**Background**

A group of public warehouses is buying robot arms by joint tender. The arms will load long cartons onto pallets, work that now injures people's backs. Later the same arms must carry heavier tools for whole layers of goods. We need a heavy six-axis arm on a floor stand, with a carton gripper. The control cabinet is a separate lot.

**Goals**

- Carry 500 kg at the tool flange, tool included, at 3,000 mm from the turning axis to the wrist's centre.
- Turn 180° each way from the middle.
- Reach 55°/s on the three main axes, 110°/s on the next two and 160°/s at the flange.
- Allow load moments of 2,800 N m across the wrist and 1,000 N m about the flange's axis.
- Repeat a position within 0.5 mm.
- Grip cartons 1,200 mm long, 275 to 295 mm wide, 200 to 280 mm high and up to 30 kg. Loss of power or air must not drop one.
- Work 1.5 million cycles before overhaul.
- Let a fitter free one axis at a time without power, but never by a knock.

**Constraints**

- Volume: 150 a year.
- Factory cost: at most €50,000 without cabinet. Price carries half of the tender's marks.
- Tool flange: ISO 9409-1-160-11-M12.
- The arm's foot stands 500 mm above a concrete floor, level with the conveyor frames. The stand's feet stay within 1,500 x 1,500 mm.
- Site cranes lift 3 t, so no single lift may be heavier.
- Supply: 380 V three-phase, 17.5 kW for all axes together; air at 6 bar.
- Dusty indoor halls: IP54.
- The maker is an iron foundry with a machine shop. Its largest stock drill is 25 mm, and on long castings it holds hole positions only to about 0.12 mm.

---

### What 500 kg at three metres asks

The links close on the reach: 330 mm from the turning axis J1 to the shoulder J2, 1,260 to the elbow J3, and 1,410 to the wrist's centre. The last is the diagonal of a 1,396 forearm set off by 200. The flange lies 275 further out.

With the arm stretched level, the payload alone loads J2 with 500 x 9.81 x 2.945 = 14.4 kN m. With the arm's own weight I estimate 30 kN m at J2 and 11.5 at J3.

### Taking weight off the shoulder

Lifting against 30 kN m through a 321:1 reducer at 85% efficiency takes 30,000 / (321 x 0.85) = 110 N m from the motor, and uses the reducer's whole peak rating. A counterweight 0.6 m behind the shoulder that gives 11 kN m weighs about 1.9 t, which takes the assembled arm well past the 3 t lift.

A spring balancer wins. Eight springs sit nested in pairs in four lobes of a housing that swings on the turret. A rod from the lower arm squeezes them at about 287 N/mm together. They pull 14 kN with the arm upright. The rod draws out 204 mm as the arm comes level, so they then pull 14 + 0.287 x 204 = 73 kN. At a lever of about 154 mm that gives some 11 kN m and leaves 18.9 for J2. The springs are shot-peened and preset.

### An elbow that goes straight

A parallel rod could drive the elbow from a motor at the shoulder. Its dead points lie 180° apart, though, and this elbow uses 175°, from folded to past straight. The rod would have almost no lever at the ends. J3 therefore gets its own motor and reducer on the axis.

### Main drives against their loads

All six reducers are bought cycloidal units with their own main bearings, which suits 0.5 mm of repeatability better than separate gears and bearings.

| Axis | Motor and ratio | Continuous, kN m | Reducer rated / drive peak, kN m | Held at worst, kN m |
|---|---|---|---|---|
| J1 | 48 N m, 213.5 | 8.7 | 8.8 / 18 | none |
| J2 | 70 N m, 321 | 19.1 | 12 / 30 | 18.9 |
| J3 | 48 N m, 321 | 13.1 | 7 / 17.5 | 11.5 |

At full stretch J2 and J3 carry 1.6 times their reducers' rated torque, at two thirds of peak. The controller lowers acceleration there. Larger reducers would cost more and enlarge both joints. The brakes hold twice the load: 120 x 321 = 38.5 kN m on J2.

### Three motors at the elbow

Motors in the wrist would hang 48 kg at the far end and thicken it. I place them across J3's axis, where they barely load it, and run three nested shafts through the forearm. The outer two are tubes of 55 and 35 mm, and the core is a 22 mm bar.

J4 and J5 each give 19 x 2 x 101 x 0.85 = 3.26 kN m, so their 3,200 N m reducers set the limit. J6 is rated at 1,225 N m. The price is a differential wrist: rolling J4 also turns the shafts of J5 and J6, and the controller must correct for it.

The forearm tube is 172 mm outside and 132 inside. Payload and wrist bend its root with about 8.2 kN m, and 8.2 x 10⁶ / 326,000 mm³ = 25 MPa. Stiffness sets its size, not strength.

### A full turn with a real stop

A fixed dog, 45 mm wide where it meets the base's 70 mm post at about 300 mm radius, would cost some 22° of turn. So the dog hangs on a pin and swings 26° aside. J1 then gets its 180° each way and stops just beyond. The dog is 40 mm S355 plate, and bends in a full-speed crash.

### Iron, tube and plate

Base, turret, arm links, wrist and balancer housing are sand-cast in ductile iron. At 150 a year patterns pay, and one casting replaces many welded plates and their alignment. The shapes carry 1.2° of draft, 4 mm of stock on machined faces, and cored holes mostly 10 mm under their bores.

The shop's limits show in two places. The M24 foot bolts pass 25 mm holes. Beside each of a reducer's two spigots stands a diamond pin with 1.5 mm lands, which accepts about 0.1 mm of position error where a round pin would jam.

The pedestal is welded from S235 plate and 100 x 100 x 8 tube. With J2 at its peak it sees about 46 kN m. Over legs 1,414 mm apart on the diagonal that is 33 kN a leg. Three M20 anchors hold each foot; their grip in the buyer's concrete has to be worked out. The fourth hole lies under the top plate, out of a drill's reach.

### Holding a carton

Two bent aluminium jaws, 1,110 mm long, close from 327 to 247 mm apart. A 50 mm cylinder pulls them together with 990 N. At a friction of 0.3 they hold 2 x 0.3 x 990 = 594 N, twice a 30 kg carton's weight.

Three hooks then swing 43 mm under one long edge. They dip about 50 mm on the way, so they move only while the carton is off the pallet. Spring-return valves leave the jaws shut and the hooks in without current, and inlet checks keep them so without air until what they trap has leaked away.

### Cables through moving joints

The J1 reducer is hollow. Harness, hose and motor leads rise through a sleeve of 88 mm bore and lie loose there, so about a metre of them shares the twist. Harness and hose snake inside the lower arm: 1,310 mm of harness where the elbow needs about 1,220. The hose passes outside the wrist, and four spiral turns beside the forearm draw out as the wrist moves.

Six sunk buttons on the base release the brakes. They are dead unless the other hand holds a spring-return key switch turned. Below the key a capped inlet takes a portable 24 V battery, since the cabinet's feed to the brakes fails with the mains.

### Build and service

1. Weld the pedestal and anchor it.
2. Join base, J1 reducer and turret on the bench, then hoist them on.
3. Add the J2 reducer, the lower arm and the J2 motor.
4. Close the balancer in a guarded press, and pin it with the arm upright.
5. Fit the elbow, then shafts, forearm and wrist.
6. Lay the harness, fill with grease, bolt on the gripper and set the zeros.

Gear rooms have plugs to fill and vent them. The encoders' backup cell comes out through a hatch.

### Check against the brief

None of the changes asked for below is in the model that follows yet, and each of them holds up its release.

- **Payload and reach:** the reach is met, 330 + 1,260 + 1,410 = 3,000 mm. Carrying 500 kg there isn't shown, even centred on the flange and with reduced acceleration: J2's 18.9 kN m rests on an estimated weight, 1% under its motor's continuous 19.1. A centre 0.3 m further out adds 1.5 kN m, which J2 can lift only briefly, and takes J3 to 13.0 of its 13.1. The arm's weights have to be worked out, and J2 needs a larger motor.
- **Turn:** met, 180° each way.
- **Speeds:** the gearing gives 55, 110 and 160°/s with light loads. Missed when lifting at the load limits. At full stretch J2's 11 kW motor can keep up 11 x 0.85 / 18.9 = 0.49 rad/s, or 28°/s, and even in a burst the 17.5 kW supply allows only 45°/s. By the same sum J3 keeps up 32°/s, J4 and J5 about 52°/s against 2,800 N m, and J6 146°/s against 1,000 N m. To the buyer: must the speeds hold there too? J2 would need 18.9 x 0.96 / 0.85 = 21 kW of supply, and J2 to J6 larger motors.
- **Wrist moments:** met, 3,200 N m against 2,800, which leaves 400 for the wrist's own tilting parts, and 1,225 against 1,000.
- **Repeatability:** to be tested.
- **Cartons:** sizes met; the room under the jaws' lugs is 312 mm high. Hold without air is missed, as trapped air leaks away: the jaw cylinder needs a rod lock that a spring closes when air fails, and one lug has to be set back for it, as the cylinder fills the space between them when the jaws are shut. Grip, and hold with that lock, are to be tested. The hooks catch one edge only, so they back up the jaws and can't replace them. The fixed jaw's edge springs open 3 to 4 mm by estimate.
- **1.5 million cycles:** missed by the springs if each cycle swings from upright to level; all else is to be tested. I expect 2 million from the springs at leans up to 60°, but only about 100,000 swings from upright to level. For those the springs need a smaller stress range: wire and length have to be worked out, and the balancer grows heavier. The reducers' 6,000 hours allow 14 s of motion a cycle, if mean torque stays within their rating. J2 and J3 exceed it at full stretch, so their mean over the heaviest cycle has to be worked out.
- **Brake release:** met with the drives off, by two hands. The arm must be slung first, as it falls once J2 or J3 is freed. In a mains failure the brakes get no 24 V from the cabinet, so the battery at the inlet feeds the key switch instead. One of 2 Ah comes with each arm; a brake draws at most 1.3 A, so it can hold one free for 2 / 1.3 = 1.5 hours.
- **Flange and foot height:** met, ISO 9409-1-160-11-M12 and 500 mm.
- **Feet:** met, 1,340 mm square.
- **Heaviest lift:** to be checked once the heavier balancer, J2's larger motor and any others are drawn. Arm and gripper now come to 2,525 kg by estimate, which leaves 475 kg for what these add; the pedestal's 500 kg goes first.
- **Supply:** 17.5 kW is to be tested with the cabinet. The motors' ratings add up to 35 kW, so the controller must share it out. Air at 6 bar: met.
- **IP54:** to be tested; lip seals, O-rings and gaskets close the housings.
- **Cost:** not costed, so the €50,000 isn't shown; every part has to be priced at 150 a year before release. Iron castings, stock tube, three motor types for six axes and springs in place of a larger shoulder drive serve it.

After a full-speed crash into J1's stop the dog must be renewed and the turret's lug inspected. Just past level J2 meets a bolted buffer, 72 x 52 x 56 mm, but how much of such a blow it takes up isn't shown. J2's rear stop and those of J3 are bare castings, meant for their drives' peak torque, not for a full-speed crash, which the controller's limits must prevent. Each needs a crush block that keeps such a blow within the casting's strength. The sizes of blocks and buffer have to be worked out and may cost some swing, but J2 must still come level, or the 3,000 mm reach is lost. Cast plainly, the balancer housing is expected to have a small shrinkage void under one trunnion. The foundry therefore sets an iron chill against that spot, and no housing is machined before ultrasound shows it sound there.

design.py (build123d, millimetres) builds the pieces and their assembly, and ends with product, the parts list, where each made piece names the folder of its shop programs. Part 1 of 7:

FILE: design.py
"""Heavy six-axis arm on its pedestal, with a carton gripper.

Links are drawn as seen from their left side: x toward the robot's back, y up, z across toward the left.
Base, turret, pedestal and gripper are drawn with z up. Each casting is drawn as cast, and then machined.
"""

import math
from bisect import bisect
from collections import namedtuple
from functools import cache, partial

from build123d import *


Bolts = namedtuple("Bolts", "points m length grip")  # grip: from under the head to where the thread begins
Gear = namedtuple("Gear", "module teeth width")
Bearing = namedtuple("Bearing", "name bore outside width")
Motor = namedtuple("Motor", "frame length cap spigot spigot_height flange circle screw shaft shaft_length socket")
Reducer = namedtuple("Reducer", "flange_d body_d race_d length flange_top flange circle count screw pilot shaft_d group bolt through")
Gland = namedtuple("Gland", "thread_length flats height hexagon nut_flats nut cable")
Mitre = namedtuple("Mitre", "module teeth toe front back hub mount bore")


def polar(r, angle, about=(0, 0)):
    return about[0] + r * math.cos(math.radians(angle)), about[1] + r * math.sin(math.radians(angle))


def ring(diameter, count, start=0, about=(0, 0)):
    return [polar(diameter / 2, start + 360 * k / count, about) for k in range(count)]


def grid(xs, ys):
    return [(x, y) for x in xs for y in ys]


def square(half, about=(0, 0)):
    return grid((about[0] - half, about[0] + half), (about[1] - half, about[1] + half))


def corners(x0, x1, y0, y1, r=0):
    return [(x0, y0, r), (x1, y0, r), (x1, y1, r), (x0, y1, r)]


def mirrored(half):
    """An outline that is symmetric about y, from its right half."""
    return half + [(-x, *rest) for x, *rest in reversed(half) if x]


def case_bolts(reducer, length, about=(0, 0)):
    return Bolts(ring(reducer.circle, reducer.count, 180 / reducer.count, about), reducer.screw, length, reducer.flange)


def output_points(reducer, clock=0, about=(0, 0)):
    return [polar(r, clock + third + angle, about) for third in (0, 120, 240) for r, angle in reducer.group]


def case_dowel(reducer, about=(0, 0)):
    return polar(reducer.circle / 2, 90, about)


def output_dowel(reducer, clock=0, about=(0, 0)):
    return polar(reducer.group[0][0], clock + 180, about)


def motor_bolts(motor, length, *centres):
    return Bolts([p for centre in centres for p in ring(motor.circle, 4, 45, centre)], motor.screw, length, motor.flange)


# ---------------------------------------------------------------- Shop standards
DRAFT = 1.2
STOCK = 4  # on the machined faces of castings
CORED = 10  # a cored hole is so much smaller than its bore
LEAD_IN = 1
SLIP = 0.04  # off a spigot or pin
TIGHT = 0.03  # on a shaft that is pressed in
SNUG = 0.01  # on the seat of a bearing's ring that is pressed
RUBBER_TIGHT = 0.3  # on a rubber seal or grommet that is pressed in
BACKLASH = 0.06  # of the module
PITCH = {3: 0.5, 4: 0.7, 5: 0.8, 6: 1, 8: 1.25, 10: 1.5, 12: 1.75, 14: 2, 16: 2, 20: 2.5, 24: 3}  # ISO 261 coarse
CLEARANCE = {3: 3.4, 4: 4.5, 5: 5.5, 6: 6.6, 8: 9, 10: 11, 12: 13.5, 14: 15.5, 16: 17.5, 20: 22, 24: 26}  # ISO 273 medium
COUNTERBORE = {5: 10, 6: 11, 8: 15, 10: 18, 12: 20, 14: 24, 16: 26, 20: 33}  # DIN 974
CAP_HEAD = {3: (5.5, 2.5), 4: (7, 3), 5: (8.5, 4), 6: (10, 5), 8: (13, 6), 10: (16, 8), 12: (18, 10), 14: (21, 12), 16: (24, 14), 20: (30, 17)}  # ISO 4762: head, socket
KEYS = {15: (5, 5, 3), 20: (6, 6, 3.5), 24: (8, 7, 4), 33: (6, 4, 2.5), 35: (10, 8, 5), 40: (12, 8, 5), 48: (5, 5, 3), 130: (20, 8, 5)}  # DIN 6885: width, height, depth in the shaft; tubes take a smaller key
CENTRE = [(0, 0)]
# Socket screws are of class 12.9 and the foot bolts of 8.8, all torqued and set with threadlocker. Machined joints of gear rooms are closed with liquid gasket.
# Seats are H7: bored up to 100, and larger ones set to the gauge by the cutter's offset. Each gear room has one plug to fill it with grease and one to vent it; the balancer's needles are greased by their pins' nipples, and its springs and rod through the end plug.

# ---------------------------------------------------------------- Axes and pose
J2_X, J2_Z = 330, 760
ARM = 1260
ELBOW_OFFSET, FOREARM = 200, 1396
WRIST_LENGTH = 275
BASE_TURN, LEAN, DIP, GRIPPER_TURN = 58, 3, 40.5, 54  # degrees

MAIN_MOTOR = Motor(180, 330, 45, 114.3, 4, 18, 200, 12, 35, 79, 40)  # IEC 60072 style 180 flange
SHOULDER_MOTOR = MAIN_MOTOR._replace(length=410)
WRIST_MOTOR = Motor(130, 250, 35, 110, 6, 12, 145, 8, 24, 55, 28)  # 130 flange
MOTOR_GAP = 40  # from a main reducer's back to its motor's flange
SOCKET_HEIGHT, ENCODER_SOCKET = 22, 22
J1_REDUCER = Reducer(520, 450, 420, 185, 50, 40, 486, 24, 14, 266, 130, ((172, -24), (172, -8), (172, 8), (172, 24)), 16, True)
J2_REDUCER = Reducer(458, 400, 380, 208, 30, 45, 430, 24, 14, 90, 60, ((128, -24), (128, -8), (128, 8), (128, 24)), 20, False)
J3_REDUCER = Reducer(396, 334, 304, 170, 30, 38, 365, 16, 14, 90, 60, ((122, -15), (122, 0), (122, 15), (92, -11), (92, 11)), 16, False)
J4_REDUCER = Reducer(264, 212, 198, 130, 7, 22, 238, 12, 10, 100, 68, ((72, -24), (72, -8), (72, 8), (72, 24)), 12, True)
J5_REDUCER = Reducer(264, 212, 198, 116, 48, 22, 238, 12, 10, 60, 46, ((68, -27), (68, -9), (68, 9), (68, 27)), 12, False)
J6_REDUCER = Reducer(220, 170, 154, 95, 32, 20, 198, 12, 8, 50, 24, ((62, -20), (62, 0), (62, 20)), 10, False)
RATIOS = {"J1": 61, "J2": 321, "J3": 321, "J4": 101, "J5": 101, "J6": 61}
CLOCKS = {"J1": 45, "J2": 64, "J3": 89, "J4": 90, "J5": 90, "J6": 15}  # where the first group of output bolts stands
LAYERS = (0.34, 0.5, 0.66, 0.86)  # output flange, two discs and back flange end at these shares of a reducer's length
RING_PINS = 40
PILOT_HEIGHT = 5
O_CORD, O_GROOVE, O_BELOW = 3, (2.3, 4), 10
INPUT_SEAL = Bearing("rotary shaft seal 60 x 80 x 8, type A, nbr", 60, 80, 8)
SLEEVE_SEAL = Bearing("rotary shaft seal 95 x 110 x 12, type A, nbr", 95, 110, 12)
NOSE_SEAL = Bearing("rotary shaft seal 50 x 80 x 8, type A, nbr", 50, 80, 8)
STUB_SEAL = Bearing("rotary shaft seal 48 x 62 x 8, type A, nbr", 48, 62, 8)
TILT_SEAL = Bearing("rotary shaft seal 70 x 110 x 8, type AS with dust lip, nbr", 70, 110, 8)
NEEDLE_SEAL = Bearing("sealing ring for needle bearings 50 x 58 x 4, nbr on a steel insert", 50, 58, 4)
SEAL_CAP, SEAL_CAP_WALL = Bearing("sealing cap 22 x 7, nbr on a steel insert", 0, 22, 7), 1.5  # shuts the hole through which an anvil backs a shaft while its gear is pressed on
WIPER = Bearing("rod wiper 50 x 60 x 7, nbr in a steel case", 50, 60, 7)
SMALL_MITRE = Mitre(2.5, 20, 17, 17, 29, 28, 39, 15)
LARGE_MITRE = Mitre(3, 28, 31, 39, 47, 56, 62, 40)
MITRE_SHIM = 1  # nominal; one behind a gear of each pair is chosen to set the backlash
BALL, TAPER, NEEDLES, THRUST = "deep groove ball bearing", "taper roller bearing", "full-complement needle roller bush", "needle thrust bearing with two washers"
B6003 = Bearing(f"{BALL} 6003-2RS", 17, 35, 10)
B6004 = Bearing(f"{BALL} 6004-2RS", 20, 42, 12)
B6008 = Bearing(f"{BALL} 6008-2RS", 40, 68, 15)
B6010 = Bearing(f"{BALL} 6010-2RS", 50, 80, 16)
B16014 = Bearing(f"{BALL} 16014, open", 70, 110, 13)
B61803 = Bearing(f"{BALL} 61803-2RS", 17, 26, 5)
TRAIN_BEARING = Bearing(f"{TAPER} 30203", 17, 40, 13.25)
NEEDLE17 = Bearing("needle roller bearing NK 17/16", 17, 25, 16)
NEEDLE35 = Bearing(NEEDLES, 35, 42, 20)
NEEDLE50 = Bearing(NEEDLES, 50, 58, 25)
THRUST17, THRUST25, THRUST35 = Bearing(THRUST, 17, 30, 4), Bearing(THRUST, 25, 42, 4), Bearing(THRUST, 35, 52, 4)
GREASE_PLUG, VENT_PLUG = (16, 1.5, 10), (10, 1, 8)  # DIN 906: thread, pitch, length
NIPPLE, NIPPLE_THREAD = (10, 1), 5.5  # DIN 71412 A: thread and pitch, and its length
DOWEL, DOWEL_LENGTH = 10, 24
REDUCER_DOWEL, REDUCER_DOWEL_LENGTH = 8, 20  # one clocks each reducer's case, and one its output
DIAMOND_LAND, DIAMOND_ANGLE = 1.5, 60  # beside a spigot or a round dowel, a dowel's head is a diamond, whose two lands bear only across the line between them
DIAMOND_TIGHT = 0.02  # on its shank, p6, so that it can't turn in its hole
DOWEL_POSITION = 0.12  # the zone of a reducer dowel's hole about its place from the spigot's axis, in the links and in the reducers as ordered
MASTER_HOLE, MASTER_DEPTH = 6, 12  # at each joint's zero a two-pin gauge enters a hole in both links

# ---------------------------------------------------------------- Pedestal
PEDESTAL, PEDESTAL_HEIGHT, PEDESTAL_PLATE, PEDESTAL_HOLE = 1100, 500, 30, 440
POST, POST_WALL, POST_RADIUS = 100, 8, 6
POST_AT = (PEDESTAL - POST) / 2
FOOT_PLATE, ANCHOR_AT, ANCHOR_HOLE = 340, 125, 24
GUSSET, GUSSET_PLATE, GUSSET_SNIPE = 225, 10, 12

# ---------------------------------------------------------------- Base
BASE_PARTING, FOOT_TOP, FOOT_D, FOOT_FLAT = 8, 38, 864, 388
BARREL_TOP = 255
BARREL = [(262, BASE_PARTING), (300, BASE_PARTING), (300, FOOT_TOP - 2), (266, 112, 90), (262, BARREL_TOP + STOCK), (220, BARREL_TOP + STOCK), (220, 176), (240, 160), (240, 105, 60)]
BARREL_SEAT = 76
J1_COVER_AT, J1_COVER_D, J1_COVER_PLATE, J1_COVER_PILOT, J1_COVER_SPIGOT, J1_COVER_PLAY = 148, 468, 20, 430, 6, 0.3  # the floor of J1's gear room
J1_COVER_UNDER = J1_COVER_AT + J1_COVER_SPIGOT - J1_COVER_PLATE
J1_COVER_BOLTS, J1_DRAIN = Bolts(ring(452, 12, 15), 6, 25, J1_COVER_AT - J1_COVER_UNDER), (-170, 0)
BARREL_LEDGE = [((J1_COVER_PILOT - CORED) / 2, J1_COVER_AT - STOCK), (250, J1_COVER_AT - STOCK), (250, 176), (220, 176), ((J1_COVER_PILOT - CORED) / 2, 168)]
BOLT_PAD, BOLT_PAD_TOP = [polar(270, -19), (*polar(422, -17), 8), (*polar(434, 0), 300), (*polar(422, 17), 8), polar(270, 19)], FOOT_TOP + 8  # raised, under each pair of bolts
FOOT_BOLTS = Bolts([polar(395, corner + side) for corner in (45, 135, 225, 315) for side in (-10.5, 10.5)], 24, 80, BOLT_PAD_TOP + 4)
FOOT_PAD = [(*polar(335, -19), 10), (*polar(424, -17), 10), (*polar(434, 0), 200), (*polar(424, 17), 10), (*polar(335, 19), 10)]
FOOT_DOWELS, FOOT_DOWEL, FOOT_DOWEL_LENGTH = ring(790, 2, 45), 16, 40
SIDE_BLOCK, BLOCK_TOP, BLOCK_WALL = [(150, 170), (150, 298, 12), (100, 382, 8)], 175, 26
BLOCK_PANEL = (-62, 98, 30, 135)
STOP_POST, STOP_POST_TOP = corners(-45, 25, -325, -240, 12), 247
BOX_BACK, BOX_TOP = 510, 178
BULKHEAD_AT, BULKHEAD, BULKHEAD_RIB, BULKHEAD_OUTLINE = 396, 3, 12, corners(-202, 202, 35, 151, 6)  # shuts the connector box off from the barrel
BULKHEAD_BOLTS = Bolts(grid((-188, 188), (55, 131)), 6, 12, BULKHEAD)
BOX = [(185, 180), (185, 372, 10), (290, 372, 10), (290, BOX_BACK + 10)]  # half, as (y, x)
BOX_ROOM, BOX_FLOOR, BOX_CEILING = [(160, 150), (160, BULKHEAD_AT, 10), (266, BULKHEAD_AT, 10), (266, BOX_BACK + 20)], 32, 154
BOX_PLINTH, BOX_PLINTH_TOP = corners(300, BOX_BACK + 10, -306, 306, 10), 24
HATCH_AT, HATCH_FACE, HATCH, HATCH_SHEET, HATCH_WINDOW = (442, 96), 293, 58, 3, corners(-40, 40, -46, 46, 10)  # the backup cell is changed through it
HATCH_BOLTS = Bolts(square(50), 6, 12, HATCH_SHEET)
GASKET, SQUEEZED, PANEL = 2, 1.7, 4
PANEL_OUTLINE = corners(-286, 286, 11, 175, 6)
PANEL_BOLTS = Bolts(grid((-276, -92, 92, 276), (21, 165)), 6, 20, SQUEEZED + PANEL)
PANEL_Z = 93
SOCKETS = {"Power socket": (148, 56), "Arm power socket": (5, 56), "Signal socket": (75, 40), "User socket": (-62, 30)}  # y, shell
SOCKET_BACK = 8  # they are mounted from behind, so the plate comes off and leaves them on their leads
AIR_INLETS, AIR_UNION = grid((-105,), (75, 111)), 14
AIR_TUBE, FITTING, FITTING_D = 8, 12, 13  # push-in fittings
HARNESS_D, HOSE_D, POWER_D, WRIST_POWER_D, ENCODER_D = 35, 20, 17, 11, 8
GLAND_SIZES = {16: Gland(8, 18, 21, 5, 19, 2.8, ENCODER_D), 20: Gland(8, 24, 24, 5.8, 24, 3, WRIST_POWER_D), 25: Gland(8, 27, 27, 6.5, 30, 3.5, POWER_D), 32: Gland(8, 36, 31, 7.4, 36, 4, HOSE_D), 50: Gland(10, 55, 39, 9.4, 60, 5, HARNESS_D)}  # EN 62444, by thread
GLANDS = {"J1 encoder": (16, 85, 111), "J2 encoder": (16, 85, 75), "J1 power": (25, 135, 113), "J2 power": (25, 135, 73), "hose": (32, -85, PANEL_Z), "harness": (50, 20, PANEL_Z)}  # thread, y, z
TERMINAL_PALM, TERMINAL_BARREL, TERMINAL_REACH = 2, 6.8, 20.5  # ring terminal, 10 mm2
EARTH_BOLT, EARTH_STUD = Bolts([(232, 66)], 6, 12, TERMINAL_PALM), (248, 136)  # on the base, and on the connector plate
BOARD, BOARD_THICKNESS, BOARD_AT, BOARD_SPACER = (130, 90), 1.6, (-190, PANEL_Z), 14
BOARD_HOLES = grid((-60, 60), (-40, 40))
CELL_AT, CELL_PEGS, CELL_PEG = (26, 35.5), [(-2.75, 6), (-49.23, -6)], 2.64  # AA holder: its plus pin, and its pegs from there
BOARD_PLUGS, BOARD_PLUG_Y = (-42, -4, 52), -30
BUTTON_Y, BUTTON_HOLE, BUTTON_HEIGHT = 22, 8, 5.1
BUTTONS = grid([18 * k - 45 for k in range(6)], (BUTTON_Y,))
GUARD, GUARD_OUTLINE, GUARD_HOLE = 10, corners(-66, 66, BUTTON_Y - 12, BUTTON_Y + 12, 4), 14  # the brake release buttons lie 5 under its face
GUARD_BOLTS = Bolts(grid((-59, 59), (BUTTON_Y,)), 4, 16, GUARD)
KEY_SWITCH_AT, KEY_SWITCH, KEY_BLOCK = (228, 76), 22, (30, 40, 41)  # the buttons are dead unless the other hand holds this key turned
BATTERY_AT, BATTERY_INLET = (250, 47), 16  # without mains a portable 24 V battery feeds the key switch from here

# ---------------------------------------------------------------- Turret and J1
J1_FACE = BARREL_TOP + J1_REDUCER.flange_top + J1_REDUCER.flange
DECK_UNDER, DECK_TOP, TRAY_FLOOR = 352, 428, 394
DECK = [(-345, 140, 30), (-345, -25, 30), (-290, -200, 30), (-62, -408, 8), (178, -408, 8), (178, 215, 30), (110, 272, 30), (-150, 272, 30)]
TRAY = [(-225, -222, 8), (-52, -376, 20), (10, -376, 10), (10, -345, 10), (150, -345, 14), (150, -222, 14)]
DECK_POCKETS = [  # open at the top, as deep as the tray, with ribs between them; they keep outside J1's gear room
    [(-310, -28, 10), (-257, -198, 10), (-172, -198, 10), (-172, -28, 10)],
    [(-150, -50, 4), (-150, -198, 10), (-22, -198, 10), (-22, -154, 8), (-98, -120, 100)],
    [(0, -156, 8), (0, -198, 10), (158, -198, 10), (158, -28, 2), (92, -126, 100)],
    [(150, 46, 2), (150, 204, 10), (110, 238, 6), (96, 238, 6), (96, 122, 10)],
    [(-318, 18, 10), (-154, 18, 10), (-139, 68, 30), (-139, 138, 6), (-96, 138, 10), (-96, 244, 10), (-142, 244, 20), (-318, 125, 10)]]
PAD_POCKET, PAD_POCKET_TOP = corners(-90, 90, 221, 260, 10), 374  # from below, under J1's motor pad
DECK_BEAM = [(150, DECK_UNDER + 2), (178, DECK_UNDER + 2), (340, 420, 6), (340, 460, 10), (290, 460, 20), (215, DECK_TOP - 8), (150, DECK_TOP - 8)]
DECK_SIDE = 408
DECK_HOLES = [(-25, 388), (148, 384)]
DECK_EDGE_HOLE = 0.6  # share of the slanted edge, from the front
DECK_LUG, DECK_LUG_TOP = corners(-5, 45, -DECK_SIDE - 14, -DECK_SIDE + 6, 4), 386
DOG_AT = (-(STOP_POST[0][0] + STOP_POST[1][0]) / 2, 276, 390)  # J1's stop dog swings aside at the base's post, so that J1 turns 182 degrees each way
DOG_PLATE, DOG_WIDTH, DOG_TIP, DOG_LENGTH, DOG_TAIL, DOG_SWING = 40, 60, 36, 200, 45, 26  # in a crash it bends and stays behind the post, and is then renewed
DOG_LUG, DOG_LUG_DEPTH = 95, 35  # the flanks reach out as far as the flat of the post's side
DOG_PIN, DOG_PIN_LENGTH, DOG_THREAD, DOG_THREAD_LENGTH, DOG_WASHER = 20, 45, 16, 22, 3  # ISO 7379, ISO 7092
DOG_FROM = (DOG_WASHER + DOG_PIN_LENGTH - DOG_PLATE) / 2
J1_WHEEL, J1_PINION = Gear(3, 84, 30), Gear(3, 24, 34)
J1_MOTOR_AT = (0, J1_WHEEL.module * (J1_WHEEL.teeth + J1_PINION.teeth) / 2)
J1_MOTOR_FACE, J1_ROOM_TOP, J1_PINION_ROOM = 432, 390, 88
J1_PAD = (-MAIN_MOTOR.frame / 2, MAIN_MOTOR.frame / 2, J1_MOTOR_AT[1] - MAIN_MOTOR.frame / 2, J1_MOTOR_AT[1] + 94)
J1_GEARS_AT = J1_FACE + 8
J1_HOLLOW = 110
SLEEVE_D, SLEEVE_BORE, SLEEVE_FLANGE, SLEEVE_LIP, SLEEVE_END = 100, 88, 138, 8, J1_COVER_UNDER - 2
SLEEVE_GROMMET, SLEEVE_GROMMET_BORE, SLEEVE_GROMMET_LIP = 12, 80, 4  # a soft edge in each mouth, which leaves the cables loose
IN_SLEEVE = {  # x, y in base and turret alike, so untwisted at the middle of J1's range; the radius of its bend under the sleeve
    "harness": (-8, -8, 112), "hose": (22, -8, 64), "J1 power": (13, 21, 55), "J2 power": (-6, 24, 76), "J1 encoder": (29, 8, 26), "J2 encoder": (20, 8, 40)}
LEAN_TOWARD = -60  # harness and hose leave the sleeve leaning this way, and so stay under the balancer
SLEEVE_BOLTS = Bolts(ring(122, 4, 45), 6, 20, SLEEVE_LIP)
UPRIGHT_D, UPRIGHT_BACK, UPRIGHT_WALL = 464, -136, 32
UPRIGHT_WEB = [(-340, 356), (-388, 385, 30), (-452, 510, 60), (-520, 622, 20), (-J2_X, J2_Z), (-101, J2_Z - 40), (-101, 356)]
UPRIGHT_POCKET = [(-350, 432, 10), (-385, 455, 10), (-424, 522, 10), (-486, 630), (-135, 720), (-135, 432, 14)]
UPRIGHT_WINDOW = [(-345, 438, 12), (-372, 480, 14), (-350, 508, 14), (-315, 448, 10)]
BUFFER_ANGLE, BUFFER_RADIUS, BUFFER_AT = 192, 278, 56  # its face lies square to the path of the lower arm's dog, 2 degrees past the end of J2's range
BUFFER_SIZE = (72, 52, 56)  # along the radius, high, along J2
BUFFER_BOLTS = Bolts(grid((-6,), (-15, 15)), 8, 25, 12)
BUFFER_SEAT = [(205, -48), (314, 10, 10), (314, 80, 8), (182, 168), (170, 150)]  # out from J2, back from the buffer's face
BUFFER_SEAT_BACK, BUFFER_SEAT_FLOOR, BUFFER_SEAT_FILLET = -90, 12, 16  # under the dog's path the seat runs on as a shelf, which ties it to the drum
BUFFER_POCKET, BUFFER_POCKET_FLOOR = [(234, -4, 8), (290, 24, 10), (290, 66, 10), (212, 118, 8)], -18  # cored from behind, so that the walls stay even
REAR_STOP, REAR_STOP_TOP = [polar(236, 10), (242, 44, 3), (*polar(274, 28), 3), polar(236, 28)], 48  # J2's, for the lower arm's dog; it stays clear of the rod guide
REAR_STOP_SHELF = [polar(215, 4), *REAR_STOP[1:3], polar(230, 44), polar(215, 44), polar(215, 24)]  # its foot runs on under the dog's path and ties it to the drum
REAR_STOP_SHELF_Z = (-14, 18)
HOIST_LUG = [polar(215, 59), (132, 276, 5), (62, 276, 5), polar(215, 90)]  # level on top, where the casting stands to be bored
CHEEK = [(25, 356), (25, 425), (60, 455, 40), (268, 826, 50), (305, 832, 5), (305, 873, 4), (391, 873, 4), (391, 818, 10), (425, 750, 75), (345, 615, 120), (342, 420, 10), (178, 356)]
FAR_CHEEK = [(92, 356), (92, 510, 20), *CHEEK[3:9], (320, 615, 120), (320, 425), (178, 356)]
CHEEK_THICKNESS, CHEEK_HOLE = 45, (215, 630)

# ---------------------------------------------------------------- Lower arm and J2
ARM_PARTING = 150
J2_FACE, HUB_TOP, HUB_D, HUB_PAD = 100, 155, 412, 336
J3_FACE, DISH_FLOOR, DISH_RIM, HEAD_D = 130, 175, 215, 378
ARM_ROWS = [  # y, front, back, inner face, outer face, bevel at the back
    (70, -209, 120, 106, 268, 14), (196, -217, 112, 105, 286, 18), (300, -220, 66, 104, 298, 30), (440, -212, 59, 102, 306, 40), (640, -203, 54, 102, 306, 42),
    (840, -196, 59, 106, 302, 36), (940, -193, 77, 114, 290, 24), (1040, -190, 110, 126, 274, 16), (1140, -187, 152, 133, 254, 14), (1250, -183, 180, 134, 211, 14)]
ARM_ROOM = [  # y, front, back, floor, ceiling
    (30, -180, 70, HUB_TOP, 236), (196, -185, 62, HUB_TOP, 255), (330, -187, 22, 136, 268), (840, -165, 18, 138, 270), (1000, -160, 58, 160, 252), (1150, -156, 112, DISH_FLOOR, 232)]
DISH = [(-160, ARM - 132, 95), (160, ARM - 132, 95), (160, ARM + 160, 159), (-160, ARM + 160, 159)]
CABLE_WINDOW = [(-128, 240, 25), (-62, 232, 25), (-18, 330, 60), (-18, 422, 40), (-142, 428, 40), (-142, 290, 40)]
BOLT_WINDOW = [(-18, 112, 30), (66, 70, 60), (112, 28, 18), (140, 72, 22), (70, 152, 90), (-18, 180, 28)]
HUB_NOTCH = [(-190, -60), (-190, 108, 25), (-70, 108, 20), (-40, 62, 15), (15, 55, 15), (30, -60)]
ARM_PAD, ARM_PAD_TOP = corners(-72, 42, 650, 822, 34), 314
ARM_PAD_HOLES = grid((-48, 18), (674, 798))
ARM_STRIP, ARM_STRIP_TOP = corners(0, 20, 316, 398, 6), 306
EYE_PIN = (164, 20)
EAR = [(20, -8, 12), (105, -28, 60), (150, -66, 50), (246, -56, 78), (246, 95, 70), (165, 150, 60), (118, 200), (20, 120)]
EAR_FROM, EAR_FACE, EYE_BORE_DEPTH = 225, 262, 142
ARM_LIP = [(-209, 80), (-211, 10, 10), (-186, -20, 8), (-186, 80)]
ARM_DOG, ARM_DOG_TIP = [(*polar(r, angle), 5) for r, angle in ((238, 86), (326, 86), (326, 100), (238, 100))], 24
HEAD_DOG, HEAD_DOG_TIP = [(*polar(r, angle), 4) for r, angle in ((210, 264), (246, 264), (246, 288), (210, 288))], 66  # J3's
LIFT_EYE_AT, LIFT_EYE_ANGLE, LIFT_EYE, LIFT_EYE_HOLE, LIFT_EYE_Z = 210, 143, 60, 22, (203, 228)
HEAD_LUG = [polar(170, 66), (*polar(203, 76), 6), (*polar(203, 88), 6), polar(170, 102)]
HEAD_LUG_HOLE, HEAD_LUG_TOP = polar(186, 82), DISH_RIM + 1
COUNTERSUNK = 2  # a sunk head lies so far under the face

# ---------------------------------------------------------------- Balancer
TRUNNION, BALANCER_Z = (336, 755), 190
LOBE_AT, LOBE_D, LOBE_BORE = 76, 164, 138
BALANCER_FRONT, BALANCER_NOSE, BALANCER_FLOOR, BALANCER_BACK = -358, -346, -328, 172
TRUNNION_FACE, TRUNNION_BOSS, CHEEK_GAP = 161, 96, 5
TRUNNION_BORE_DEPTH = NEEDLE50.width + NEEDLE_SEAL.width + 3
TRUNNION_SEAT, TRUNNION_FLANGE, PIN_FLANGE = 60, 124, 12
PIN_RECESS, PIN_RECESS_DEPTH, PIN_CROSS_HOLE = 44, 6, 4
TRUNNION_BOLTS = Bolts(ring(96, 4, 45), 8, 16, 4)
GUIDE_FRONT, GUIDE_PLATE, GUIDE_OUTLINE = -403, 30, corners(-115, 115, -136, 136, 30)
GUIDE_LUG, GUIDE_BOSS, GUIDE_HUB = corners(100, 168, -136, -106, 5), 54, 100
GUIDE_BOLTS = Bolts(grid((-82, 82), (-100, 100)), 12, 45, 31)
GUIDE_SPIGOT, GUIDE_HOLE, BUSH_D, BUSH_LENGTH = 80, 53, 60, 40
END_PLATE, END_HOLE = 10, 70  # a jack through the hole takes the springs off the eye pin, to fit or change the balancer
END_BOLTS = Bolts([*grid((-143, 143), (-30, 30)), (0, -120), (0, 120)], 10, 25, END_PLATE)
ROD_D, ROD_LENGTH, ROD_THREAD, ROD_PITCH, ROD_IN_EYE, ROD_TAIL = 50, 499, 30, 2, 40, 106
ROD_FLATS, ROD_FLATS_AT = 41, (439, 489)  # to torque its shoulders against the eye and the spring plate
EYE_D, EYE_WIDTH, EYE_SHANK = 100, 60, 92
SPRING_PLATE, SPRING_PLATE_SIZE, SPRING_SEAT, SPRING_SEAT_HEIGHT = 28, (122, 82), 46, 16  # half sizes between the lobes
PLATE_HUB, PLATE_HUB_HEIGHT, PLATE_FILLET, PLATE_RIB = 72, 50, 5, 14  # four ribs run from the hub out between the springs
ROD_NUT, NUT_PAD = (46, 25.6), 60  # the nut bears on the plate's back, so plate and hub are clamped against the rod's shoulder
END_CAP, END_CAP_WALL = 18, 2  # the rubber cap stands so high over the end plate, clear of the nut
SPRING_GUIDE, SPRING_GUIDE_LENGTH, GUIDE_FLANGE = 66, 150, 4  # keeps the slender middle spring straight
SPRINGS = {"Outer spring": (132, 17, 11.5, 0), "Middle spring": (94, 12, 16.5, GUIDE_FLANGE)}  # outside, wire, active coils, its seat over the floor
SPRING_FREE = {"Outer spring": 510, "Middle spring": 525}  # the eight springs pull 14 kN with the arm upright, and 73 kN with it level
# The springs are shot-peened and preset: pressed solid they stay under 0.56 of the wire's strength, and with the arm level they keep the gaps of EN 13906-1.
EYE_FLANGE = 104
EYE_BOLTS = Bolts(ring(80, 3, 0), 8, 16, 4)

# ---------------------------------------------------------------- Elbow and forearm; z runs forward along the forearm from J3, x to the left
ELBOW_RING, ELBOW_BACK = 400, -74
ELBOW_WEB = [(-286, 62), (-150, -128), (-150, 100)]
ELBOW_LUG = corners(170, 232, 35, 90, 5)
ELBOW_STOPS = (([(238, 35), (238, 45), (214, 62)], -10), ([(238, 172), (238, 192)], 20))  # for the lower arm's dog: the crest by radius and angle, and the z of the foot
ELBOW_STOP_TOP = 95
ELBOW_BLEND, ELBOW_BLEND_Z = 20, (-60, 60)  # the fillet between the drum and the gearbox's back, on which the forearm hangs
LEVEL_PLUG_AT, LEVEL_BOSS = (0.7, 200), 36  # share of the gearbox's slanted side, z
WRIST_MOTOR_FACE, GEAR_FLOOR, GEAR_FACE = 152, 180, 288
WRIST_WHEEL, WRIST_PINION = Gear(2.5, 80, 18), Gear(2.5, 40, 20)
WRIST_CENTRES = WRIST_WHEEL.module * (WRIST_WHEEL.teeth + WRIST_PINION.teeth) / 2
MOTOR_ANGLES = {"J4": 90, "J5": 151, "J6": 29}
WHEEL_AT = {"J6": 184, "J5": 218, "J4": 252}
WHEEL_HUB, PINION_FROM, HUB_WALL, SET_SCREW, SET_SCREW_LENGTH = 12, 162, 11, 6, 10
J1_HUB = 24
BORNE = ("J4", "J5")  # these pinions lie beyond their motors' shafts, and run in bearings of their own
PINION_BEARING_AT, PINION_HUB, PINION_COLLAR, PINION_SOCKET = GEAR_FLOOR - B6008.width, 46, 25, 50
GEARBOX_SHIM, RING_SLIDE = 1, 0.02  # nominal; each stack is measured, and a shim chosen for the seat in the forearm, in which the front bearing's outer ring slides, as the J6 shaft's does in the gearbox's floor
END_PLAY = 0.1  # that the shim leaves each pinion; the three shafts have as much in their thrust bearings
WHEEL_ROOM, PINION_ROOM = 216, 116
GEARBOX = mirrored([(80, -145, 30), (126, -75, 20), (126, -42, 10), (200, -8, 16), (200, 160, 20), (112, 160, 14), (82, 234, 22)])
GEARBOX_BOLTS = Bolts([(side * x, y) for side in (-1, 1) for x, y in ((62, -118), (122, -18), (180, 10), (178, 136), (62, 214))], 12, 50, 32)
GEARBOX_DOWELS = [(0, -127), (92, 148)]
TUBE_D, TUBE_BORE, TUBE_END = 172, 132, 1005
TUBE_PAD = (505, 565)
TUBE_NOSE, NOSE_SEAL_AT = 70, TUBE_END - PILOT_HEIGHT - 2 - NOSE_SEAL.width
CLAMP_PAD, CLAMP_PAD_FACE = corners(-262, -158, 212, 330, 10), 212
SPLITTER_AT, SPLITTER_SIZE, SPLITTER_HEIGHT, SPLITTER_WALL = (-200, 50, 218), 160, 82, 4  # on the gearbox's far side
SPLITTER_FOOT, SPLITTER_LID, SPLITTER_POST, SPLITTER_STRIP = 3, 10, 14, (116, 44, 66)
SPLITTER_BOLTS = Bolts(grid((-28, 28), (-35, 60)), 6, 16, SPLITTER_FOOT + SPLITTER_WALL)  # through its feet, set with thread sealant
LID_BOLTS = Bolts(square((SPLITTER_SIZE - SPLITTER_POST) / 2 - 2), 5, 20, SPLITTER_LID)
ENTRIES = {  # thread, upper (1) or lower (-1) wall, forward, out from the gearbox; a spanner fits between the glands
    "harness": (50, 1, 28, 44), "J4 power": (20, 1, -22, 26), "J6 power": (20, 1, -22, 62), "J4 encoder": (16, 1, -52, 26), "J6 encoder": (16, 1, -52, 62),
    "J3 power": (25, -1, -12, 62), "J3 encoder": (16, -1, 22, 62), "J5 power": (20, -1, -48, 44), "J5 encoder": (16, -1, -12, 26)}
SHAFTS = {"J4": (55, 38), "J5": (35, 25), "J6": (22, 0)}  # outside, bore
TRACK_PLAY = 0.065  # ground off the J5 shaft for its needles, whose cup the J4 wheel's grip closes by 0.015
WHEEL_BORES = {"J4": 48, "J5": 33, "J6": 20}
WHEEL_SEATS = {axis: WHEEL_BORES[axis] + shrunk for axis, shrunk in (("J4", 0.025), ("J5", 0.02), ("J6", 0.012))}  # ground; at 160 deg C each wheel slides on with a thousandth of its bore to spare
WHEEL_KEYS = {"J4": (273.5, 287.5), "J5": (220, 245), "J6": (186, 211)}  # J4's lies beyond the needles' cup
SHAFT_ENDS = {"J4": 1060, "J5": 1131, "J6": 1130}
SPLINES = {"J4": Gear(1, 47, 32), "J5": Gear(1, 32, 32), "J6": Gear(1, 15, 24)}  # involute, side fit
HOB_RELIEF = 13
J6_BEARING_AT, J6_BEARING_RELIEF = GEAR_FLOOR - 2 - B6003.width, 30
J6_COLLAR = THRUST25.width - 0.5  # on the J6 wheel; it centres the thrust bearing behind the J5 wheel

# ---------------------------------------------------------------- Wrist; x runs back from the wrist's centre
CONE_FACE = FOREARM - TUBE_END - J4_REDUCER.flange_top - J4_REDUCER.flange
CONE_FLOOR, CONE_SEAT, CONE_ROOM, CONE_ROOM_END, CONE_CORE = 245, 88, 205, 254, 197
NECK = [(0, 0), (65, 0), (65, 209, 12), (95, 211, 14), (109, 236, 30), (131, 350, 20), (132, CONE_FACE + STOCK), (0, CONE_FACE + STOCK)]
NECK_FLAT = 129  # the casting lies on these flats to be bored
NECK_ROOM = [(0, 0), (51, 0), (51, 215), (45, 222), (45, CONE_FLOOR + STOCK), (CONE_CORE / 2, CONE_FLOOR + STOCK, 4), (CONE_CORE / 2, CONE_FACE + 10), (0, CONE_FACE + 10)]
NECK_BOSS_AT, NECK_BOSS, NECK_BOSS_TOP, CONE_PLUG_AT = 106, 34, 68, 82
J5_FACE, HEAD_FACE, J5_FLOOR = -180, 68, -62
J5_SEAT = J5_FACE + J5_REDUCER.flange_top + J5_REDUCER.flange
WRIST_HEAD = [(0, HEAD_FACE + STOCK), (64, HEAD_FACE + STOCK), (67, -40, 10), (133, -58, 8), (133, J5_SEAT - STOCK), (0, J5_SEAT - STOCK)]
J5_ROOM, J5_CORE, HEAD_CORE = 204, 196, B16014.outside - CORED
HEAD_ROOM = [(0, 80), (HEAD_CORE / 2, 80), (HEAD_CORE / 2, J5_FLOOR - STOCK), (J5_CORE / 2, J5_FLOOR - STOCK), (J5_CORE / 2, -130), (0, -130)]
CARTRIDGE_D, CARTRIDGE_PILOT, CARTRIDGE_FLANGE, CARTRIDGE_LIP = 96, 100, 140, 10
CARTRIDGE_BOLTS = Bolts(ring(122, 4, 45), 6, 12, 3.5)
STUB_COLLAR, STUB_SOCKET, STUB_END, STUB_BORE, CORE_D = 56, 48, 298, 22, 20
STUB_COLLAR_WIDTH = 4  # it takes both mitre gears' thrust to the front bearing's inner ring; a circlip behind the rear one holds the stub the other way
STUB_BEARINGS = (LARGE_MITRE.mount + STUB_COLLAR_WIDTH, CONE_FLOOR - B6010.width)
CIRCLIP, CIRCLIP_GROOVE, CIRCLIP_SLOT, CIRCLIP_EDGE = 2, 47, 2.15, 5  # DIN 471, 50 x 2
CIRCLIP_BACK, CIRCLIP_LUG, CIRCLIP_GAP, CIRCLIP_HOLE = 5.1, 6.9, 6.3, 2.5
CORE_THRUST_AT, CORE_BEARING_AT = SMALL_MITRE.mount - MITRE_SHIM, 243
STUB_NOSE = CORE_THRUST_AT + THRUST17.width
TRAIN = Gear(2.5, 23, 18)
TRAIN_STEP = TRAIN.module * TRAIN.teeth
TRAIN_POINTS = grid((0,), (0, -TRAIN_STEP, -2 * TRAIN_STEP))
TRAIN_AT, TRAIN_WALL, TRAIN_FLOOR, TRAIN_COLLAR = 158, 152, 100, 25
CROSS_BEARING, IDLER_BEARING = 54, 88
TRAIN_SHIM = 0.5  # nominal; under the retainer, it sets the taper bearings' play
CASE_INNER, CASE_FACE, CASE_RADIUS, CASE_DROP, CASE_RIM = 72, 182, 85, 92, 18
CASE_ISLAND, CORED_SHAFT = corners(-48, 48, -141, 26, 40), 24
CASE_OUTLINE = corners(-CASE_RADIUS, CASE_RADIUS, -CASE_DROP - CASE_RADIUS, CASE_RADIUS, CASE_RADIUS)
COVER, COVER_CIRCLE = 8, 76
COVER_BOLTS = Bolts([*(polar(COVER_CIRCLE, a) for a in range(0, 181, 30)), *(polar(COVER_CIRCLE, a, (0, -CASE_DROP)) for a in range(180, 361, 30)), *grid((-COVER_CIRCLE, COVER_CIRCLE), (-CASE_DROP / 3, -2 * CASE_DROP / 3))], 6, 20, COVER + SQUEEZED)
COVER_JACKS = grid((-50, 50), (-62,))
RETAINER, RETAINER_HOLE = 4, 32
RETAINER_BOLTS = Bolts(grid((-38, 38), (-TRAIN_STEP / 2, -1.5 * TRAIN_STEP)), 5, 12, RETAINER)
SPIGOT_TIP = HEAD_FACE - LEAD_IN - TILT_SEAL.width - B16014.width  # the bearing runs in the head's grease, and the seal shuts its bore outboard of it
FLANGE_PLATE = 20
J6_FACE = FLANGE_PLATE - WRIST_LENGTH
J6_SEAT = J6_FACE + J6_REDUCER.flange_top + J6_REDUCER.flange
J6_FLOOR = -158
J6_BELL = [(0, J6_SEAT - STOCK), (110, J6_SEAT - STOCK), (112, -168, 14), (92, -146, 14), (40, -136), (0, -136)]
MITRE_ROOM, MITRE_WALL = 31, 10
SIDE_PAD, SIDE_PAD_FACE = mirrored([(88, J6_SEAT + 2, 8), (88, -134, 8), (54, -134, 8), (40, -146, 8)]), -118
SIDE_PAD_STOCK = (-90, 90, J6_SEAT, -132)
SIDE_ARM, SIDE_ARM_D, SIDE_ARM_BOSS = 26, 190, 180
SIDE_BOLTS = Bolts([*grid((-70, 70), (-182, -150)), *grid((-34, 34), (-166,))], 16, 90, 69)  # their friction holds 7 kN m
SIDE_DOWELS = grid((-53, 53), (-166,))
CAP_D, CAP = 180, 6
CAP_BOLTS = Bolts(ring(166, 6, 30), 5, 16, CAP)
FLANGE_D, FLANGE_SKIRT, FLANGE_RECESS = 206, 20, 176
TOOL_CIRCLE, TOOL_PILOT, TOOL_PILOT_DEPTH, TOOL_DOWEL = 160, 100, 8, 12  # ISO 9409-1-160-11-M12

# ---------------------------------------------------------------- Harness brackets
BRACKET_SHEET, BRACKET_WIDTH, BRACKET_FOOT, BRACKET_EYE, BRACKET_HOLE = 4, 92, 52, 58, 72
BRACKET_BOLTS = Bolts(grid((34,), (-28, 28)), 8, 16, BRACKET_SHEET)
ARM_BRACKET_AT, ARM_BRACKET_SLOPE = (-82, 345, 168), 15  # it leans, to lead the harness in at the window
GROMMET_LIP, HARNESS_AT, HOSE_AT = 4, -10, 20  # the grommet grips each in a bore of its own
CLIP_WIDTH, CLIP_WALL, CLIP_LEGS, CLIP_SCREW = 15, 2.8, 2.2, 8.5  # rubber-lined P-clips, DIN 3016; the screw stands so far from the bundle
CLIP_BOLT, LEAD_CLIP, LEAD_CLIP_AT, TUBE_CLIP_AT = Bolts(CENTRE, 6, 12, CLIP_LEGS), 35, (158, 172), 620
IN_CLIP = {"J1 power": (-8.5, 0), "J2 power": (8.5, 0), "J1 encoder": (0, 12.5), "J2 encoder": (0, -12.5)}
# From the forearm's clip the hose is a spiral one, which draws out as the wrist turns and coils up again
SPIRAL_TURNS, SPIRAL_R, SPIRAL_PITCH, SPIRAL_FROM, SPIRAL_AT, SPIRAL_START = 4, 68, 58, 710, (260, -185), 170
POST_CLIP_AT, POST_CLIP_TURN, CLIP_POST = (165, -137), 145, 20  # the hose comes in from outboard and low, so that it passes under the side arm at every turn of J6
POST_BOLT = Bolts(CENTRE, 6, 35, CLIP_LEGS + CLIP_POST)
TIE_D = 3  # nylon ties hold the hose to the harness; their flat straps are drawn round
TIE_PLACES = [("turret", (-39, -268, 454), (-1, -0.17, -0.12), (0, 0.9, 0.45)), ("turret", (-291, -335, 672), (-0.3, -0.06, 1), (1, 0, 0)), ("lower arm", (-76, 225, 322), (-0.08, 0.85, -0.45), (1, 0, 0)),
              ("lower arm", (-12, 1228, 230), (-0.5, 0.75, 0.4), (1, 0.6, 0)), ("upper arm", (-60, 104, 270), (-0.58, 0.8, 0.15), (0.8, 0.6, 0))]  # link, place, heading, toward the hose

# ---------------------------------------------------------------- Gripper; x along the jaws, z up from the tool flange
ADAPTOR, ADAPTOR_Y = 20, (-150, 450)
TOOL_BOLTS = Bolts(ring(TOOL_CIRCLE, 12)[1:], 12, 35, ADAPTOR)
PROFILE, SLOT_AT, PROFILE_CORE, PROFILE_VOID = 90, 22.5, 10.3, 26
SLOT = [(5, 0), (5, 4), (10, 4), (10, 9), (6, 13)]  # half of a 10 mm T-slot: across, depth
BEAM_X, BEAM_Y = 135, (-370, 1180)
BEAM_Z = -ADAPTOR - PROFILE / 2
GRIP_PLATE = 10
SIDE_PLATE_SCREWS = (-120, 60, 240, 420)
HANGER, HANGER_SIZE, HANGER_SCREW = 20, 156, 64
FRAME_Z = BEAM_Z - PROFILE - HANGER
FRAME_Y, FRAME_LENGTH = (-180, 360), 1130
TIE_X = (FRAME_LENGTH - PROFILE) / 2
RAIL_X, RAIL_Y, RAIL_SCREWS = TIE_X - SLOT_AT, (-160, 60), (-110, -35, 35)
RAIL, RAIL_HEIGHT = (20, 17.5), 30  # size 20 profile rail
CARRIAGE, CARRIAGE_HOLES = (63, 76), grid((-26.5, 26.5), (-20, 20))
JAW_TOP = FRAME_Z - PROFILE / 2 - RAIL_HEIGHT
JAW_LENGTH, JAW_DEPTH, JAW_SHEET, JAW_FLANGE, JAW_BEND = 1110, 355, 6, 110, 10
JAW_Y, JAW_SLIDE = (-29, 283), 62
JAW_RIB = [(20, -6), (6, -20), (6, -JAW_DEPTH, 0), (30, -JAW_DEPTH, 6), (30, -105, 20), (104, -16, 4), (104, -6)]  # out from the gripping face, down from the top
JAW_GUSSET = [(20, -6), (6, -20), (6, -115), (14, -115, 4), (104, -16, 4), (104, -6)]
JAW_SEAT, SEAT_SCREWS = (30, JAW_FLANGE), (-520, -255, -60, 60, 255, 520)  # the fixed jaw lies on it from end to end, with a pair of screws beside each rib and gusset and at each side of the lug
JAW_RIB_X, JAW_GUSSET_X = JAW_LENGTH / 2 - 9, 230
LUG, LUG_WIDTH, LUG_LAP, CLAMP_Z = 12, 76, 60, -200

CLAMP_BODY, CLAMP_SIDE, CLAMP_ROD, CLAMP_STROKE, CLAMP_OUT, CLAMP_NOSE = 186, 65, 20, 80, 65, 37  # ISO 15552, 50 x 80
CLAMP_BOLTS = Bolts(square(23.25), 8, 25, LUG)
HOOK_AT, HOOK_SHAFT, HOOK_LENGTH = (34, -325), 20, 1080  # out from the jaw's face, down from its top
HOOK_X, HOOK_WIRE, HOOK_LEGS, HOOK_BEND = (-505, 32, 505), 10, (60, 40), 62
HOOK_RADIUS = 15
HOOK_BLOCK_X, HOOK_BLOCK = (-525, -30, 525), (28, 60, 48)
HOOK_BLOCK_BOLTS = Bolts(grid((-20, 20), (0,)), 6, 45, 39)
HOOK_IN = HOOK_BEND - 90  # the cylinder's outer end of stroke turns the hooks so far from the pose as drawn: their toes lie level under the carton. Drawn in, it swings them up above the carton's underside
LEVER, LEVER_HUB, LEVER_PLATE, LEVER_ANGLE = 46, 16, 10, -28
SWING_PIVOT, SWING_D, SWING_BODY, SWING_ROD, SWING_STROKE = (66, -59), 44, 130, 12, 80
SWING_PIN, SWING_FORK, SWING_CAP, SWING_NOSE, SWING_PISTON = 10, 24, 15, 10, 20
SWING_SLOTS = (25, 42)  # of the clevises: the rod's is the deeper, to pass the lever's hub
SWING_EAR = [(46, -6), (86, -6), (78, -71, 11), (54, -71, 11)]
VALVES, VALVE_SIZE = grid((BEAM_X - SLOT_AT, BEAM_X + SLOT_AT), (-320,)), (26, 70, 36)
VALVE_PORTS, VALVE_INLET, COIL_AT, COIL_LENGTH = (-9, 9), 8, 26, 40
CLAMP_PORTS, SWING_PORTS = (16, CLAMP_BODY - 16), (45, SWING_BODY + 15)
SPEED_VALVE_X, SPEED_VALVE = -22, (56, 62, 40)  # on the near jaw beam; it throttles the air that leaves the swing cylinder, so that the hooks open softly
SPEED_PORTS = (-14, 14)
JUNCTION_AT, JUNCTION_SIZE = (-62, 158), (70, 70, 70)
SENSOR_AT, SENSOR_SIZE, SENSOR_WINDOW = (80, -210), (30, 50, 24), 16  # along the jaw, down from its top


# ---------------------------------------------------------------- Sketching and feature helpers
ALONG_X = Plane(origin=(0, 0, 0), x_dir=(0, 1, 0), z_dir=(1, 0, 0))  # points are (y, z)
ALONG_Y = Plane(origin=(0, 0, 0), x_dir=(0, 0, 1), z_dir=(0, 1, 0))  # points are (z, x)
ALONG_FOREARM = Plane(origin=(0, ELBOW_OFFSET, 0), x_dir=(0, 0, 1), z_dir=(-1, 0, 0))
FEATURES = []  # the machined features of the piece that was built last, as on its drawing


def outline(points, inset=0):
    """A face through corners (x, y) or (x, y, radius), drawn in by inset all round."""
    spots = [Vector(*p[:2]) for p in points]
    sense = math.copysign(1, sum(a.cross(b).Z for a, b in zip(spots, spots[1:] + spots[:1])))
    stops = []
    for k, spot in enumerate(spots):
        a, b = (spot - spots[k - 1]).normalized(), (spots[(k + 1) % len(spots)] - spot).normalized()
        turn = math.atan2(a.cross(b).Z, a.dot(b))
        spot += Vector(0, 0, sense).cross(a + b).normalized() * inset / math.cos(turn / 2)
        r = points[k][2] if len(points[k]) > 2 else 0
        r = max(r - inset * sense * math.copysign(1, turn), 1) if r else 0
        stops.append((spot - a * r * abs(math.tan(turn / 2)), a, spot + b * r * abs(math.tan(turn / 2))))
    edges = []
    for k, (start, heading, end) in enumerate(stops):
        if (start - stops[k - 1][2]).length > 1e-5:
            edges.append(Edge.make_line(stops[k - 1][2], start))
        if (end - start).length > 1e-5:
            edges.append(Edge.make_tangent_arc(start, heading, end))
    face = Face(Wire(edges))
    return face if face.normal_at().Z > 0 else -face


def disc(diameter, at=(0, 0)):
    return Pos(*at) * Face(Wire.make_circle(diameter / 2))


def slab(shape, z0, z1, frame=Plane.XY, mode=Mode.ADD):
    """Extrudes a face, or an outline's corners, from z0 to z1."""
    face = outline(shape) if isinstance(shape, list) else shape
    extrude(frame.offset(z0) * face, amount=z1 - z0, dir=frame.z_dir, mode=mode)


def drafted(points, z0, z1, parting, edge=0, frame=Plane.XY, mode=Mode.ADD):
    """A cast prism from z0 to z1: full size at the parting, drawn in by the draft away from it, its rims rounded."""
    levels = sorted({z0, z1, min(max(parting, z0), z1)})
    wires = [(frame.offset(z) * outline(points, abs(z - parting) * math.tan(math.radians(DRAFT)))).outer_wire() for z in levels]
    solid = Solid.make_loft(wires, ruled=True)
    rims = [e for e in solid.edges() for z in (z0, z1) if z != parting and all(abs(frame.to_local_coords(e @ t).Z - z) < 1e-3 for t in (0, 0.5, 1))]
    add(solid.fillet(edge, rims) if edge else solid, mode=mode)


def revolved(profile, at=(0, 0), frame=Plane.XY, mode=Mode.ADD):
    """Revolves a profile of (radius, z) or (radius, z, corner radius) about the frame's z through at."""
    place = frame.location * Pos(*at)
    revolve(place * Plane.XZ.location * outline(profile), Axis(place), mode=mode)


def boss(at, diameter, z0, z1, edge=3, frame=Plane.XY, mode=Mode.ADD):
    """A round cast boss that stands on z0 and narrows by the draft toward z1."""
    revolved([(0, z0), (diameter / 2, z0), (diameter / 2 - abs(z1 - z0) * math.tan(math.radians(DRAFT)), z1, edge), (0, z1)], at, frame, mode)


def sculpted(rows, section, count, mode=Mode.ADD):
    """Lofts section(*row) through count even steps on curves that pass through the rows and never overshoot them."""
    rates = [[(v - u) / (b[0] - a[0]) for u, v in zip(a, b)] for a, b in zip(rows, rows[1:])]
    slopes = [rates[0], *([2 * p * q / (p + q) if p * q > 0 else 0 for p, q in zip(a, b)] for a, b in zip(rates, rates[1:])), rates[-1]]
    wires = []
    for i in range(count):
        s = rows[0][0] + (rows[-1][0] - rows[0][0]) * i / (count - 1)
        k = min(bisect([row[0] for row in rows], s), len(rows) - 1) - 1
        h = rows[k + 1][0] - rows[k][0]
        t = (s - rows[k][0]) / h
        row = [(1 + 2 * t) * (1 - t) ** 2 * a + t * (1 - t) ** 2 * h * p + t * t * (3 - 2 * t) * b + t * t * (t - 1) * h * q for a, b, p, q in zip(rows[k], rows[k + 1], slopes[k], slopes[k + 1])]
        wires.append(section(*row).outer_wire())
    add(Solid.make_loft(wires), mode=mode)


def note(kind, points, z0, z1, frame, **sizes):
    way = frame.z_dir * math.copysign(1, z1 - z0)
    FEATURES.append(dict(kind=kind, at=[frame.from_local_coords((*p[:2], z0)) for p in points], way=way, depth=abs(z1 - z0), **sizes))


def sunk(kind, points, profile, z0, z1, frame, **sizes):
    """Cuts a round hole of profile (radius, depth) at each point, from z0 toward z1."""
    way = math.copysign(1, z1 - z0)
    tool = Solid.revolve(Plane.XZ * outline([(0, z0), *((r, z0 + way * deep) for r, deep in profile)]), 360, Axis.Z)
    add([frame.location * Pos(*p) * tool for p in points], mode=Mode.SUBTRACT)
    note(kind, points, z0, z1, frame, **sizes)


def drilled(points, d, z0, z1, frame=Plane.XY, kind="drill", **sizes):
    sunk(kind, points, [(d / 2, 0), (d / 2, abs(z1 - z0)), (0, abs(z1 - z0))], z0, z1, frame, d=d, **sizes)


def cleared(points, screw, z0, z1, frame=Plane.XY, head=0):
    """Clearance holes from z0 through to z1, counterbored head deep."""
    drilled(points, CLEARANCE[screw], z0, z1, frame)
    if head:
        drilled(points, COUNTERBORE[screw], z0, z0 + math.copysign(head, z1 - z0), frame, "counterbore")


def tapped(points, m, z0, z1, frame=Plane.XY, through=False, pitch=None):
    """Threads from z0 to z1; a blind one is drilled three pitches deeper."""
    pitch, deep = pitch or PITCH[m], abs(z1 - z0)
    core = math.ceil((m - pitch) * 20) / 20 if m < 14 else m - pitch
    under = [(0, deep)] if through else [(core / 2, deep), (core / 2, deep + 3 * pitch), (0, deep + 3 * pitch + 0.3 * core)]
    sunk("tap", points, [(m / 2, 0), (m / 2, deep), *under], z0, z1, frame, d=m, pitch=pitch, core=core, through=through)


def male_thread(d, pitch, z0, z1, at=(0, 0), frame=Plane.XY):
    note("thread", [at], z0, z1, frame, d=d, pitch=pitch)


def threaded(bolts, z, way, frame=Plane.XY):
    """Tapped holes for a set of bolts, from the face at z along way (1 or -1)."""
    tapped(bolts.points, bolts.m, z, z + way * (bolts.length - bolts.grip + 2 * PITCH[bolts.m]), frame)


def reamed(points, d, z0, z1, frame=Plane.XY, through=False):
    """H7 holes; a blind one ends in its pilot drill."""
    deep, core = abs(z1 - z0), d - 0.25 if d < 13 else math.floor(4 * (d - 0.2) + 1e-6) / 4
    under = [(0, deep)] if through else [(core / 2, deep), (core / 2, deep + 0.5), (0, deep + 0.5 + 0.3 * core)]
    sunk("ream", points, [(d / 2, 0), (d / 2, deep), *under], z0, z1, frame, d=d, core=core, through=through)


def bored(points, d, z0, z1, frame=Plane.XY, cored=0, lead=LEAD_IN, through=False):
    """A seat with a lead-in chamfer, opened from a cored or cut hole of that size."""
    deep = abs(z1 - z0)
    mouth = [(d / 2 + lead, 0), (d / 2, lead)] if lead else [(d / 2, 0)]
    sunk("bore", points, [*mouth, (d / 2, deep), (0, deep)], z0, z1, frame, d=d, cored=cored, lead=lead, through=through)


def faced(points, d, z, way, frame=Plane.XY, hole=0, stock=STOCK):
    """Takes the stock off round pads that look toward way (1 or -1) along z."""
    drilled(points, d + 2, z + way * stock, z, frame, "face", hole=hole)


def skimmed(box, z, way, frame=Plane.XY, stock=STOCK):
    """Takes the stock off a pad within box (x0, x1, y0, y1)."""
    slab(corners(*box), z, z + way * stock, frame, Mode.SUBTRACT)
    note("skim", corners(*box), z + way * stock, z, frame)
